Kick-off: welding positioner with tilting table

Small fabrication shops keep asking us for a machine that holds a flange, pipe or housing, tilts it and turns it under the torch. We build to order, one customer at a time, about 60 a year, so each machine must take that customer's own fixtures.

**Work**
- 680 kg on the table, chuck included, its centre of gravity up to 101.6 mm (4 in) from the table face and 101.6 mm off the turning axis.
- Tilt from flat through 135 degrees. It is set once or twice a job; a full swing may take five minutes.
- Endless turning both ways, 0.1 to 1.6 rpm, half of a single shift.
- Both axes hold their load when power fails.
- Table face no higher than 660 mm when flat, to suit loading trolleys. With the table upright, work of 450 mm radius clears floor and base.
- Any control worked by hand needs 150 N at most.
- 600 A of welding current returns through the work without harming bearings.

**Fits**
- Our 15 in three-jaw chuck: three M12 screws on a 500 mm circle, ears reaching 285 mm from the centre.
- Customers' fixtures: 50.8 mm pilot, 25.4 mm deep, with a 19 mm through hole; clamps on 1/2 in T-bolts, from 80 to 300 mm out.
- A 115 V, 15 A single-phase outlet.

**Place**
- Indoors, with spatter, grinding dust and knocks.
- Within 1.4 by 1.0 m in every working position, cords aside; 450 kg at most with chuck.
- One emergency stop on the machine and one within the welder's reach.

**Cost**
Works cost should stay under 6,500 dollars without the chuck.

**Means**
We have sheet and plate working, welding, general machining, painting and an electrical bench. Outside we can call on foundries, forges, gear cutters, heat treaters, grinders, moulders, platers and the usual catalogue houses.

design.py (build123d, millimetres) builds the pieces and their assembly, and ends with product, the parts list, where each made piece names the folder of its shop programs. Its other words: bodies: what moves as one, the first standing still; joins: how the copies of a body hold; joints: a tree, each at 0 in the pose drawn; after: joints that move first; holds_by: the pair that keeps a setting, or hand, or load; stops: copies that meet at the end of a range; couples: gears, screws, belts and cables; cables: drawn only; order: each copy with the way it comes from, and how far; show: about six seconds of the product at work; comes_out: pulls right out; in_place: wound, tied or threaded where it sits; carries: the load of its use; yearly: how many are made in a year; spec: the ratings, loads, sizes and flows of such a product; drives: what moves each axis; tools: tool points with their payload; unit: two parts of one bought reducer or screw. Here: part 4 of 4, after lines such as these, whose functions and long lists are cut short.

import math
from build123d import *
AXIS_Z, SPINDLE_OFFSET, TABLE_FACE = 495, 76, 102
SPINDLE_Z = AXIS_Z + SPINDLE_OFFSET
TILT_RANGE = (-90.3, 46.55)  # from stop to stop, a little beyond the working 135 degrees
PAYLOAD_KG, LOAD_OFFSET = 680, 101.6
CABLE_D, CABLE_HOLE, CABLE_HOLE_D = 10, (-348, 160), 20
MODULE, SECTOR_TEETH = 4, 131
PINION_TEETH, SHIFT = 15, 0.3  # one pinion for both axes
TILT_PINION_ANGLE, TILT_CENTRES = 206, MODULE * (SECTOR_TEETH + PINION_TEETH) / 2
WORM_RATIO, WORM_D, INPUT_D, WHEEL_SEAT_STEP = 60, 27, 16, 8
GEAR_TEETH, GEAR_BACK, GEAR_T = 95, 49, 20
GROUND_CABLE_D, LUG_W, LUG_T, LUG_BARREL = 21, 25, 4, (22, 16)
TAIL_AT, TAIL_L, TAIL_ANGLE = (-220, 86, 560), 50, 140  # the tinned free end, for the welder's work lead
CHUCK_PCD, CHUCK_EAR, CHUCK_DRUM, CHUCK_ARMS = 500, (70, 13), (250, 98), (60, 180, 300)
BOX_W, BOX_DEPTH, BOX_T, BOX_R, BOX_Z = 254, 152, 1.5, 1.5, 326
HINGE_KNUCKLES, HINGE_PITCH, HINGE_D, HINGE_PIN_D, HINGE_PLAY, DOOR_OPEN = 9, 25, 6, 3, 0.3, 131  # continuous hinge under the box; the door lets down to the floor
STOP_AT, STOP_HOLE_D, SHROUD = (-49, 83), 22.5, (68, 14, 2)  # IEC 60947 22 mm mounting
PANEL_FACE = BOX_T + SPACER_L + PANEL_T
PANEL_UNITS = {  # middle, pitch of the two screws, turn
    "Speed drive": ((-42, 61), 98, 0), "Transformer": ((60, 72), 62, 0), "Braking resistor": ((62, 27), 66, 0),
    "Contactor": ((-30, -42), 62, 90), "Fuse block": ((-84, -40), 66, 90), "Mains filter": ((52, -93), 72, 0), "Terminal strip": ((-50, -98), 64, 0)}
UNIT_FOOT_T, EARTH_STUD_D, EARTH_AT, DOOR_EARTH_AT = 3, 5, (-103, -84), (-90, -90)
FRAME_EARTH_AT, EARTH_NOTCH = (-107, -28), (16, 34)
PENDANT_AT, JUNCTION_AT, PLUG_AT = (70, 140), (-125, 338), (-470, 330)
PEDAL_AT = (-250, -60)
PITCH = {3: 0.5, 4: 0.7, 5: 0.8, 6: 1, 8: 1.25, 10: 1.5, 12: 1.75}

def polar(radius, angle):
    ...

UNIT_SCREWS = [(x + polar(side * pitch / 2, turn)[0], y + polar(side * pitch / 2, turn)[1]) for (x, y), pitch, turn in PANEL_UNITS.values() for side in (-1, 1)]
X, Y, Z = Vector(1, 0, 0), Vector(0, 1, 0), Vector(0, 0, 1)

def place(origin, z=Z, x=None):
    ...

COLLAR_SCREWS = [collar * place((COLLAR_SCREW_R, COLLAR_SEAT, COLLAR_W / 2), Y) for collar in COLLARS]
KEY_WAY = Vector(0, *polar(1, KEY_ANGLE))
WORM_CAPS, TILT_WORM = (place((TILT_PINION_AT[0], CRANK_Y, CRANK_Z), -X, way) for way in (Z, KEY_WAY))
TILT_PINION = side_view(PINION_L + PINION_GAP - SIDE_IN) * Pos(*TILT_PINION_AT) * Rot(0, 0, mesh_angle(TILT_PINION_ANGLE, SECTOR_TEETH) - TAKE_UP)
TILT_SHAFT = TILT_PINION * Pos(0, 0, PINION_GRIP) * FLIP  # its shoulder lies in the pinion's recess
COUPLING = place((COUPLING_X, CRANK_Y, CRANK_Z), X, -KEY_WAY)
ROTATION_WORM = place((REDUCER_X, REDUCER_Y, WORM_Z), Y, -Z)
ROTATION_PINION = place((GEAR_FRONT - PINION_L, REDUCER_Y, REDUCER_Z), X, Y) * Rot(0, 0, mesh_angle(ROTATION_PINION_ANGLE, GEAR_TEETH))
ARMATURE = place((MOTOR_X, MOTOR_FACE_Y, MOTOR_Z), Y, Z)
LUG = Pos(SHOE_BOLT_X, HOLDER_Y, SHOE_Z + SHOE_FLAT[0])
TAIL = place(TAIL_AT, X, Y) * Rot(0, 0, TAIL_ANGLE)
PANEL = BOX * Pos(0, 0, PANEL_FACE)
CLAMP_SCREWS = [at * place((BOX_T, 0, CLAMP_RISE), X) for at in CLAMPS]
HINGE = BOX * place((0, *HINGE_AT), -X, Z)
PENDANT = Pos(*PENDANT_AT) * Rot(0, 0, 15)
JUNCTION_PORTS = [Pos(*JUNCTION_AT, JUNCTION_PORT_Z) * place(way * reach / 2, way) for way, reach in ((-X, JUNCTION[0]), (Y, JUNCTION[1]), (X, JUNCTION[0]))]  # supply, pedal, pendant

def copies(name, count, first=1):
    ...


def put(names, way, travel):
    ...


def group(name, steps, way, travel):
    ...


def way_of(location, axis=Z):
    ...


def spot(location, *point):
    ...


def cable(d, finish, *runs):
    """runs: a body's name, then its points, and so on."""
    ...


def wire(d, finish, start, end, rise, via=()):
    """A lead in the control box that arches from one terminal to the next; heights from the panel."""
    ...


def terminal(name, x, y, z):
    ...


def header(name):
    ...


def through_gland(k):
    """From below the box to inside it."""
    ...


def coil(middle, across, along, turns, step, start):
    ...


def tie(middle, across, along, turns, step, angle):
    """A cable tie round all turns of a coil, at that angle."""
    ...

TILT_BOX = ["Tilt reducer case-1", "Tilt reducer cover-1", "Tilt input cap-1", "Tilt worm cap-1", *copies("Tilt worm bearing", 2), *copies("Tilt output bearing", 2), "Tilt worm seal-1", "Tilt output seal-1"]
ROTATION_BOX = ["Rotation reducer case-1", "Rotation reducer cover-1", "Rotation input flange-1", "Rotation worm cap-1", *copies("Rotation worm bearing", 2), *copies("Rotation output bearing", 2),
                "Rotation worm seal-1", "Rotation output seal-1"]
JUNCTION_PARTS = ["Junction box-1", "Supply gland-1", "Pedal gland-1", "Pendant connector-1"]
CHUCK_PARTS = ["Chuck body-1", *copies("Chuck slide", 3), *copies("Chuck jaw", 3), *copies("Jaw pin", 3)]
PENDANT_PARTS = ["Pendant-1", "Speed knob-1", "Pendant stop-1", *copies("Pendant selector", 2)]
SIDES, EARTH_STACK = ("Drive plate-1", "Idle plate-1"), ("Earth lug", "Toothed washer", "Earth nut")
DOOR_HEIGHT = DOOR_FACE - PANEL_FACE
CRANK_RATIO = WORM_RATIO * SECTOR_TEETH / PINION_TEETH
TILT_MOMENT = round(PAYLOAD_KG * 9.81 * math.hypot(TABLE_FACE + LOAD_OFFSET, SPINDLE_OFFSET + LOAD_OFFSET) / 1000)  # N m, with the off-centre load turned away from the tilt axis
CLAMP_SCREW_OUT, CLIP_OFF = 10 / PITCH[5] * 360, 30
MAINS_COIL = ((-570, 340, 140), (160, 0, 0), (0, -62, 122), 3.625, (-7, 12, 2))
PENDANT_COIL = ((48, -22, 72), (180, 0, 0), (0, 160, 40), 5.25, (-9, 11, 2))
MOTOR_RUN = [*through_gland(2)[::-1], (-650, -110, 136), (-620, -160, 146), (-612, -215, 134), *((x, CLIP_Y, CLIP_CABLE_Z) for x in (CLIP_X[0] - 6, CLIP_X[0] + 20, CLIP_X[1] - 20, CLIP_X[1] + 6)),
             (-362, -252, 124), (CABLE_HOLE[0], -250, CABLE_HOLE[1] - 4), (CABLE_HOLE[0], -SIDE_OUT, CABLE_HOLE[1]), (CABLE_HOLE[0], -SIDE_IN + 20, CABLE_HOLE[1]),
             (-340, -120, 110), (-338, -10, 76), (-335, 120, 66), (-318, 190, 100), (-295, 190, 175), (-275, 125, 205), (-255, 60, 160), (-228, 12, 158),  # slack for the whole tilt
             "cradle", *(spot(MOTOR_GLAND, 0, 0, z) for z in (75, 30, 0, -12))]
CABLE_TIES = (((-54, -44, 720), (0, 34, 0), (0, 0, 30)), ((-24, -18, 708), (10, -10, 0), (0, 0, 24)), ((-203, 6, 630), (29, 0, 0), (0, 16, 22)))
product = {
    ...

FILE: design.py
    "joins": [
        # MIG fillet welds
        *[[side, other, "weld"] for side in SIDES for other in ("Deck-1", "Rear wall-1", "Front wall-1", *copies("Cross member", 2))],
        *[[side, f"{other}-{k}", "weld"] for k, side in enumerate(SIDES, 1) for other in ("Skid", "Pivot boss")],
        ["Reducer pad-1", "Drive plate-1", "weld"], ["Mesh band-1", "Drive plate-1", "weld"], ["Shaft support-1", "Drive plate-1", "weld"], *[["Deck-1", other, "weld"] for other in ("Rear wall-1", "Front wall-1", "Deck nut-1")],
        *[["Beam-1", other, "weld"] for other in ("Drive end-1", "Idle end-1", "Spindle housing-1", "Riser-1", "Saddle plate-1")], ["Riser-1", "Shelf-1", "weld"],
        *[["Table-1", other, "weld"] for other in copies("Slot channel", 4) + copies("Table spacer", 8)], *[["Sector-1", plug, "weld"] for plug in copies("Stop plug", 2)],
        # TIG welds
        ["Mesh cover-1", "Mesh band-1", "weld"], *[["Guard ring-1", post, "weld"] for post in copies("Ring post", 4)],
        ["Guard disc-1", "Guard band-1", "weld"], ["Belt cover-1", "Belt band-1", "weld"], *[["Control box-1", other, "weld"] for other in ("Box leaf-1", *copies("Clamp lug", 2), *copies("Panel spacer", 4))],
        ["Door-1", "Door leaf-1", "weld"], *[[f"Clamp lug-{k}", f"Clip nut-{k}", "weld"] for k in (1, 2)],
        *[["Guard disc-1", spacer, "weld"] for spacer in copies("Spacer", 4)], *[["Motor plate-1", post, "weld"] for post in copies("Cover post", 2)],
        # Fits, clamps and adhesive
        *[[f"Pivot bush-{k}", f"Pivot boss-{k}", "press"] for k in (1, 2)], ["Crank bush-1", "Shaft support-1", "press"], ["Dowel-1", "Drive end-1", "press"],
        *[[part, "Spindle housing-1", "press"] for part in ("Front cup-1", "Rear cup-1", "Spindle seal-1")], ["Front cone-1", "Spindle-1", "press"],
        *[[pin, "Shelf-1", "press"] for pin in copies("Shelf dowel", 2)], ["Hinge pin-1", "Box leaf-1", "press"], ["Earth stud-1", "Panel-1", "press"], ["Earth stud-2", "Door-1", "press"],
        ["Collar-1", "Drive pin-1", "clamp"], ["Collar-2", "Idle pin-1", "clamp"], ["Coupling-1", "Tilt worm-1", "clamp"], ["Coupling-1", "Crank shaft-1", "clamp"],
        ["Rating plate-1", "Drive plate-1", "glue"], ["Serial plate-1", "Drive plate-1", "glue"], ["Door gasket-1", "Door-1", "glue"],
        ["Pinion screw-1", "Tilt output shaft-1", "glue"], ["Pinion screw-2", "Rotation output shaft-1", "glue"],  # thread locker, which the set screws get too
    ],
    "joints": [
        {"name": "tilt", "type": "hinge", "on": "frame", "moves": "cradle", "at": [0, 0, AXIS_Z], "axis": [0, 1, 0], "range": list(TILT_RANGE)},
        {"name": "rotation", "type": "hinge", "on": "cradle", "moves": "table", "at": [0, 0, SPINDLE_Z], "axis": [1, 0, 0]},
        {"name": "tilt pinion", "type": "hinge", "on": "frame", "moves": "tilt pinion", "at": spot(TILT_PINION), "axis": [0, 1, 0]},
        {"name": "crank", "type": "hinge", "on": "frame", "moves": "crank", "at": spot(TILT_WORM), "axis": [-1, 0, 0], "range": [end * CRANK_RATIO for end in TILT_RANGE], "holds_by": ["Tilt reducer case-1", "Tilt worm-1"]},
        {"name": "rotation pinion", "type": "hinge", "on": "cradle", "moves": "rotation pinion", "at": spot(ROTATION_PINION), "axis": [1, 0, 0]},
        {"name": "rotation worm", "type": "hinge", "on": "cradle", "moves": "rotation worm", "at": spot(ROTATION_WORM), "axis": [0, 1, 0], "holds_by": ["Rotation reducer case-1", "Rotation worm-1"]},
        {"name": "armature", "type": "hinge", "on": "cradle", "moves": "armature", "at": spot(ARMATURE), "axis": [0, 1, 0]},
        *[{"name": f"clip screw {k}", "type": "screw", "on": "frame", "moves": f"clip screw {k}", "at": spot(at), "axis": [-1, 0, 0], "pitch": PITCH[5], "range": [0, CLAMP_SCREW_OUT], "comes_out": True}
          for k, at in enumerate(CLAMP_SCREWS, 1)],
        *[{"name": f"clip {k}", "type": "slide", "on": "frame", "moves": f"clip {k}", "at": spot(at), "axis": [-1, 0, 0], "range": [0, CLIP_OFF], "comes_out": True,
           "after": {f"clip screw {k}": CLAMP_SCREW_OUT}} for k, at in enumerate(CLAMP_SCREWS, 1)],
        {"name": "door", "type": "hinge", "on": "frame", "moves": "door", "at": spot(HINGE), "axis": [0, -1, 0], "range": [0, DOOR_OPEN], "holds_by": "hand",
         "after": {name: out for k in (1, 2) for name, out in ((f"clip screw {k}", CLAMP_SCREW_OUT), (f"clip {k}", CLIP_OFF))}},
    ],
    "stops": [{"joint": "tilt", "at": end, "between": [plug, "Pinion-1"]} for end, plug in zip(TILT_RANGE, copies("Stop plug", 2))],
    "couples": [
        {"follows": "tilt pinion", "drive": "crank", "ratio": -1 / WORM_RATIO, "between": ["Tilt worm wheel-1", "Tilt worm-1"], "unit": True},
        {"follows": "tilt", "drive": "tilt pinion", "ratio": -PINION_TEETH / SECTOR_TEETH, "between": ["Sector-1", "Pinion-1"]},
        {"follows": "rotation pinion", "drive": "rotation", "ratio": -GEAR_TEETH / PINION_TEETH, "between": ["Pinion-2", "Bull gear-1"]},
        {"follows": "rotation worm", "drive": "rotation pinion", "ratio": WORM_RATIO, "between": ["Rotation worm-1", "Rotation worm wheel-1"], "unit": True},
        {"follows": "armature", "drive": "rotation worm", "between": ["Small sheave-1", "Large sheave-1"], "belt": "Belt-1"},
    ],
    # 1750 rpm gives 1.61 rpm.
    # There is no holding brake: a resistor stops the motor, and the worm locks itself.
    "drives": [{"joint": "rotation", "by": ["Motor-1", "Armature-1"], "rated": 678, "peak": 880, "speed": 9.6, "brake": False}],
    "tools": [{"on": "Table-1", "at": [TABLE_FACE + LOAD_OFFSET, LOAD_OFFSET, SPINDLE_Z], "payload_kg": PAYLOAD_KG}],
    # Rails:
    #   115 V AC 10 A: plug, cord, terminal strip, 10 A fuse, filter; then the transformer, and through the contactor the speed drive.
    #   0 to 90 V DC, 5 A, limited to 7.5 A: speed drive, J4, 8 A armature fuse, reversing relays K1 and K2, J5, motor cable. With both relays off the armature lies on the braking resistor (J6).
    #   24 V DC 0.3 A: 20 V AC from the transformer, J1, rectifier on the relay board; it feeds the relays, the contactor's coil (J2), and pendant and pedal (J7).
    #   The stop buttons on door (J2) and pendant (J7) lie in series with the contactor's holding circuit: either cuts the drive and brakes, until start is selected again.
    #   The speed knob reaches the drive through J7, the rapid relay K3 and J3. Forward and reverse lift the pilot relays K5 and K6, which lock each other out and work K1 or K2, and K4.
    #   When a pilot drops, K4 inhibits the drive (J3) at once, and K1 or K2 drops 0.15 s later, without current. K7 then bars both pilots for about a second, until the motor has braked.
    #   No plug of the board fits another's socket.
    #   Earth runs from the terminal strip to the panel and on to the door, to box and frame, and by the third core of its cable to the motor. There is no encoder.
    #   Welding return, 600 A: table, bull gear, sprung shoe, lug, welding cable; it passes no bearing.
    "cables": [
        cable(CABLE_D, "black rubber", spot(place((*PLUG_AT, 19), -X, Y)), (PLUG_AT[0] + 40, PLUG_AT[1] + 5, 22), *coil(*MAINS_COIL, 0),
              (-760, 280, 30), (-720, 160, 30), (-665, 90, 100), *through_gland(0), spot(PANEL, -76, -100, 34), spot(PANEL, *terminal("Terminal strip", -20, -5.5, 13))),
        cable(CABLE_D, "black rubber", spot(JUNCTION_PORTS[0], 0, 0, 28), (-280, 335, 30), (-450, 290, 6), (-600, 285, 6), (-660, 200, 8), (-665, 70, 50), *through_gland(1),
              spot(PANEL, -10, -88, 54), spot(PANEL, 40, -84, 70), spot(PANEL, 74, -66, 50), spot(PANEL, *header("J7"))),
        cable(CABLE_D, "black rubber", spot(JUNCTION_PORTS[2], 0, 0, 80), (50, 334, 46), (130, 300, 84), (160, 240, 122), *coil(*PENDANT_COIL, 45)[1:],
              (-90, 150, 70), (-80, 105, 30), spot(PENDANT, -113, 0, 28)),
        cable(7, "black rubber", spot(JUNCTION_PORTS[1], 0, 0, 28), (-110, 460, 28), (-20, 480, 6), (70, 420, 30), (60, 300, 100), (20, 230, 114), (-80, 190, 50), (-160, 120, 8), (-120, -10, 8),
              (PEDAL_AT[0] + 110, PEDAL_AT[1], 16), (PEDAL_AT[0] + 75, PEDAL_AT[1], 20)),
        cable(CABLE_D, "black rubber", spot(PANEL, *header("J5")), spot(PANEL, 38, -64, 42), spot(PANEL, 66, -88, 50), *MOTOR_RUN),
        cable(GROUND_CABLE_D, "black rubber", "cradle", spot(LUG, -38.3, 0, 40), (-38, -64, 739), (-70, -62, 735), (-110, -56, 724), (-154, -48, 704), (-192, -22, 671), (-204, 26, 638), (-193, 68, 616), (-152, 99, 614),
              (-97, 109, 627), (-47, 97, 647), (-10, 58, 675), (-1, 17, 700), (-22, -20, 718), (-65, -30, 708), (-110, -38, 687), (-157, -27, 656), (-188, -4, 627), (-192, 36, 599), (-147, 80, 590), (-90, 84, 608),
              (-43, 61, 650), (-18, 15, 675), (-28, -16, 698), (-72, -50, 712), (-125, -66, 702), (-185, -46, 670), (-218, -6, 630), *(spot(TAIL, TAIL_L + x) for x in (16, 0))),
        cable(LUG_BARREL[1], "tin", "cradle", *(spot(TAIL, x) for x in (TAIL_L, TAIL_L / 2, 0))),
        *(cable(4, "white plastic", "cradle", *coil(middle, across, along, 1, (0, 0, 0), 0)) for middle, across, along in CABLE_TIES),
        tie(*MAINS_COIL, 10), tie(*MAINS_COIL, 205), tie(*PENDANT_COIL, 60),
        wire(3, "black plastic", terminal("Terminal strip", -20, 5.5, 13), terminal("Fuse block", -15, 0, 24), 44),
        wire(3, "black plastic", terminal("Fuse block", 15, 0, 24), terminal("Mains filter", -22, 8, 29), 84, [(-50, -60), (0, -80)]),
        wire(3, "white plastic", terminal("Terminal strip", 0, 5.5, 13), terminal("Mains filter", -22, -8, 29), 46),
        wire(5, "black plastic", terminal("Mains filter", 22, 8, 29), terminal("Contactor", -19, -5.5, 54), 86),
        wire(4, "black plastic", terminal("Mains filter", 22, -8, 29), terminal("Transformer", 8, 18, 43), 80, [(100, -50), (100, 50)]),
        wire(5, "black plastic", terminal("Contactor", 19, 5.5, 54), terminal("Speed drive", -28, -32, 22), 76),
        wire(4, "red plastic", terminal("Transformer", 8, -18, 43), header("J1"), 62),
        wire(5, "red plastic", terminal("Speed drive", 8, -32, 22), header("J4"), 50),
        wire(4, "blue plastic", terminal("Speed drive", 30, -32, 22), header("J3"), 44),
        wire(4, "white plastic", terminal("Braking resistor", 22, 2.3, 17), header("J6"), 40),
        wire(4, "red plastic", terminal("Contactor", 19, -16.5, 54), header("J2"), 74),
        # The two leads to the door cross at the hinge, each in a service loop
        cable(4, "red plastic", *(spot(PANEL, *p) for p in (header("J2"), (64, 4, 50), (62, -20, 96), (54, -80, 104), (30, -110, 100), (-10, -108, 76), (-44, -108, 100))),
              "door", *(spot(PANEL, x, y, DOOR_HEIGHT - z) for x, y, z in ((-49, -80, 12), (-49, -20, 8), (-49, 30, 24), (-49, 52, 58), (-49, 72, 64), (*STOP_AT, BOX_T + 44)))),
        wire(3, "green plastic", terminal("Terminal strip", -10, 5.5, 13), (EARTH_AT[0], EARTH_AT[1] + 17, 3), 36),
        wire(3, "green plastic", terminal("Terminal strip", -10, 5.5, 13), (FRAME_EARTH_AT[0], FRAME_EARTH_AT[1] + 17, BOX_T + 3 - PANEL_FACE), 50, [(-90, -70), (-107, -30)]),
        cable(3, "green plastic", *(spot(PANEL, *p) for p in (terminal("Terminal strip", -10, -5.5, 13), (-56, -106, 30), (0, -112, 40), (52, -92, 48), (66, -88, 50))), *MOTOR_RUN),
        cable(3, "green plastic", *(spot(PANEL, *p) for p in ((EARTH_AT[0], EARTH_AT[1] + 17, 3), (-104, -58, 24), (-108, -84, 50), (-108, -112, 76), (-108, -96, 100), (-108, -50, 84), (-106, 0, 90), (-98, 14, 116))),
              "door", *(spot(PANEL, DOOR_EARTH_AT[0], DOOR_EARTH_AT[1] + y, DOOR_HEIGHT - z) for y, z in ((70, 10), (17, BOX_T + 3)))),
    ],
    "order": [
        # Frame
        put("Drive plate-1", Z, 600), put("Reducer pad-1", -Y, 60), *group("mesh guard", [put("Mesh cover-1", Y, 30), put("Mesh band-1", -Y, 40)], Y, 60), put(copies("Cross member", 2), Y, 450), put(["Rear wall-1", "Front wall-1"], Y, 450), put("Deck-1", Z, 80), put("Idle plate-1", Y, 50),
        put("Skid-1", -Y, 60), put("Skid-2", Y, 60), put("Pivot boss-1", -Y, 40), put("Pivot boss-2", Y, 40), put("Shaft support-1", -Y, 60), put("Deck nut-1", Z, 30),
        put("Pivot bush-1", Y, 50), put("Pivot bush-2", -Y, 50), put(copies("Grease nipple", 2), -Z, 20), put("Crank bush-1", -X, 50),
        put(["Rating plate-1", "Serial plate-1"], -Y, 50), put("Grommet-1", -Y, 50),
        # Tilt drive
        *group("tilt reducer", [put([*TILT_BOX, "Tilt worm-1", "Tilt worm wheel-1", "Tilt output shaft-1"], Z, 300), put("Pinion key-1", way_of(TILT_SHAFT, X), 150),
                                put("Pinion-1", Y, 70), put("End washer-1", Y, 30), put("Pinion screw-1", Y, 40)], -Y, 120),
        put(copies("Foot screw", 4), -Y, 200),
        put("Coupling key-1", KEY_WAY, 30), put("Coupling-1", -X, 70), put("Crank shaft-1", -X, 260), put(copies("Coupling screw", 4), way_of(COUPLING, Y), 40),
        put("Small key-1", KEY_WAY, 30), put("Handwheel-1", -X, 70), put("Hub set screw-1", KEY_WAY, 30), put("Grip-1", -X, 30),

        *group("cradle", [
            put("Beam-1", Z, 200), put("Spindle housing-1", X, 150), put("Drive end-1", -Y, 40), put("Idle end-1", Y, 40), put("Riser-1", -Z, 60), put("Shelf-1", -Z, 40), put("Saddle plate-1", -X, 40),
            put(copies("Shelf dowel", 2), -Z, 30), put("Grease nipple-3", Z, 30), put("Front cup-1", X, 60), put("Rear cup-1", -X, 60), put("Spindle seal-1", X, 30),
            *group("gear guard", [put("Guard disc-1", X, 30), put("Guard band-1", X, 40), put(copies("Spacer", 4), -X, 30)], X, 40), put(copies("Guard screw", 4), X, 50),
            *group("spindle", [put("Bull gear-1", X, 40), put("Spindle-1", X, 180), put(copies("Flange screw", 8), X, 50), put("Front cone-1", -X, 140)], X, 180),
            put("Rear cone-1", -X, 50), put("Sealing ring-1", -X, 40), put("Tab washer-1", -X, 40), put("Locknut-1", -X, 40),
            {"group": "rotation reducer", "steps": [put([*ROTATION_BOX, "Rotation worm-1", "Rotation worm wheel-1", "Rotation output shaft-1"], Z, 200),
                                                    put("Pinion key-2", way_of(ROTATION_PINION, X), 150), put("Small key-2", -Z, 60), put("Shim-1", Z, 100)]},
            {"put": ["@rotation reducer"], "path": [[0, 0, -9], [-240, 0, 0]]},
            put(copies("Shelf screw", 4), -Z, 200), put("Pinion-2", X, 80), put("End washer-2", X, 50), put("Pinion screw-2", X, 60),
            *group("guard ring", [put("Guard ring-1", X, 30), put(copies("Ring post", 4), -X, 40)], X, 60), put(copies("Guard screw", 4, 5), -X, 50),
            *group("motor plate", [put("Motor plate-1", Y, 30), put(copies("Cover post", 2), Y, 30)], Y, 120), put(copies("Plate screw", 4), Y, 100),
            *group("motor", [put(["Motor-1", "Armature-1"], Z, 200), put("Motor key-1", Z, 100), put("Gland-4", -Z, 30), put("Motor ring-1", Y, 70)], -Y, 400), put(copies("Motor washer", 4), Y, 100), put(copies("Motor screw", 4), Y, 100),
            put(["Small sheave-1", "Large sheave-1"], Y, 100), put("Hub set screw-2", Z, 120), put("Hub set screw-3", -Z, 120),
            {"put": ["Belt-1"], "in_place": "wound"},  # an endless belt, laid over the sheaves with the motor slid in
            # On the finished machine the cover comes off with the table flat, when it stands clear of the side plate
            *group("belt cover", [put("Belt cover-1", Y, 30), put("Belt band-1", -Y, 100)], Y, 120), put(copies("Cover screw", 2), Y, 30),
            *group("ground", [put("Shoe holder-1", Z, 80), put("Shoe spring-1", X, 80), put("Ground shoe-1", X, 80)], -X, 160), put(copies("Holder washer", 4), Z, 100), put(copies("Holder screw", 4), Z, 100),
            put("Cable lug-1", Z, 100), put("Lug washer-1", Z, 100), put("Lug bolt-1", Z, 100),
            put("Dowel-1", -Y, 50), *group("sector", [put("Sector-1", -Y, 30), put(copies("Stop plug", 2), -Y, 30)], -Y, 80), put(copies("Sector screw", 3), -Y, 50),
        ], (-polar(1, TILT_PINION_ANGLE)[0], 0, -polar(1, TILT_PINION_ANGLE)[1]), 750),
        put("Drive pin-1", -Y, 110), put("Idle pin-1", Y, 90), put(copies("Pin set screw", 2), -X, 70),
        put("Collar-1", -Y, 40), put("Collar-2", Y, 40), *(put(f"Collar screw-{k}", way_of(at), 60) for k, at in enumerate(COLLAR_SCREWS, 1)),
        # Table and chuck
        *group("table", [put("Table-1", X, 30), put(copies("Slot channel", 4), -X, 40), put(copies("Table spacer", 8), -X, 40)], X, 200), put(copies("Table screw", 8), X, 200),
        put(CHUCK_PARTS, X, 200), put(copies("Chuck screw", 3), X, 220),
        # Controls
        *group("box", [put("Control box-1", -X, 200), put(copies("Clamp lug", 2), Z, 40), put(copies("Clip nut", 2), X, 20), put("Box leaf-1", -Z, 20), put(copies("Panel spacer", 4), -X, 170),
                       put(copies("Gland", 3), -Z, 40), put(copies("Gland nut", 3), Z, 20)], -X, 200),
        put(copies("Wall screw", 2), -X, 170), *(put(name, -X, 170) for name in ("Earth lug-3", "Toothed washer-3", "Earth screw-1")),
        *group("panel", [put("Panel-1", -X, 30), put("Earth stud-1", X, 30), put([f"{name}-1" for name in PANEL_UNITS], -X, 80), put(copies("Unit screw", len(UNIT_SCREWS)), -X, 90), put(copies("Board standoff", 4), -X, 90),
                         put("Relay board-1", -X, 80), put(copies("Board screw", 4), -X, 80), *(put(f"{name}-1", -X, 80) for name in EARTH_STACK)], -X, 170),
        put(copies("Box screw", 4), -X, 180),
        # The door's leads are connected with the door let down on its hinge
        *group("door", [put("Door-1", -X, 30), put("Door leaf-1", -Z, 20), put("Earth stud-2", -X, 30), put("Door gasket-1", X, 30), *(put(f"{name}-2", X, 30) for name in EARTH_STACK),
                        put("Stop shroud-1", -X, 20), put("Stop button-1", -X, 40), put("Stop contacts-1", X, 40)], -X, 80),
        put("Hinge pin-1", Y, 260), put(copies("Door clip", 2), -X, 50), put(copies("Clip screw", 2), -X, 50),
        put(copies("Cable clip", 2), -Y, 60), put(copies("Clip screw", 2, 3), -Y, 60),
        put("Cable saddle-1", -Y, 50), put(copies("Saddle screw", 2), -Y, 50),
        put(PENDANT_PARTS, X, 400), put("Pedal-1", X, 700), put(JUNCTION_PARTS, Z, 120), put(copies("Junction lid screw", 4), Z, 20), put("Mains plug-1", Z, 100),
    ],
    "show": [
        {"move": {"crank": -90 * CRANK_RATIO}, "seconds": 1.5}, {"move": {"rotation": 180}, "seconds": 1.5, "steady": True},
        {"move": {"crank": -45 * CRANK_RATIO, "rotation": 270}, "seconds": 1}, {"move": {"crank": 45 * CRANK_RATIO, "rotation": 360}, "seconds": 1.5}, {"move": {"crank": 0}, "seconds": 1},
    ],
    "carries": [{"on": ["Table-1"], "newtons": round(PAYLOAD_KG * 9.81)}],
    "spec": {
        "grams": 384000,
        "volts": 115, "watts": 600,
        "work": [{"drive": "crank", "by": "arm", "out": "tilt", "travel": 135, "newtons": 1000 * TILT_MOMENT}],
        "loads": [{"joint": "tilt", "newton_metres": TILT_MOMENT}, {"joint": "rotation", "newton_metres": 678}],
        "mates": [["Table-1", f"PCD {CHUCK_PCD}"]],
    },
}
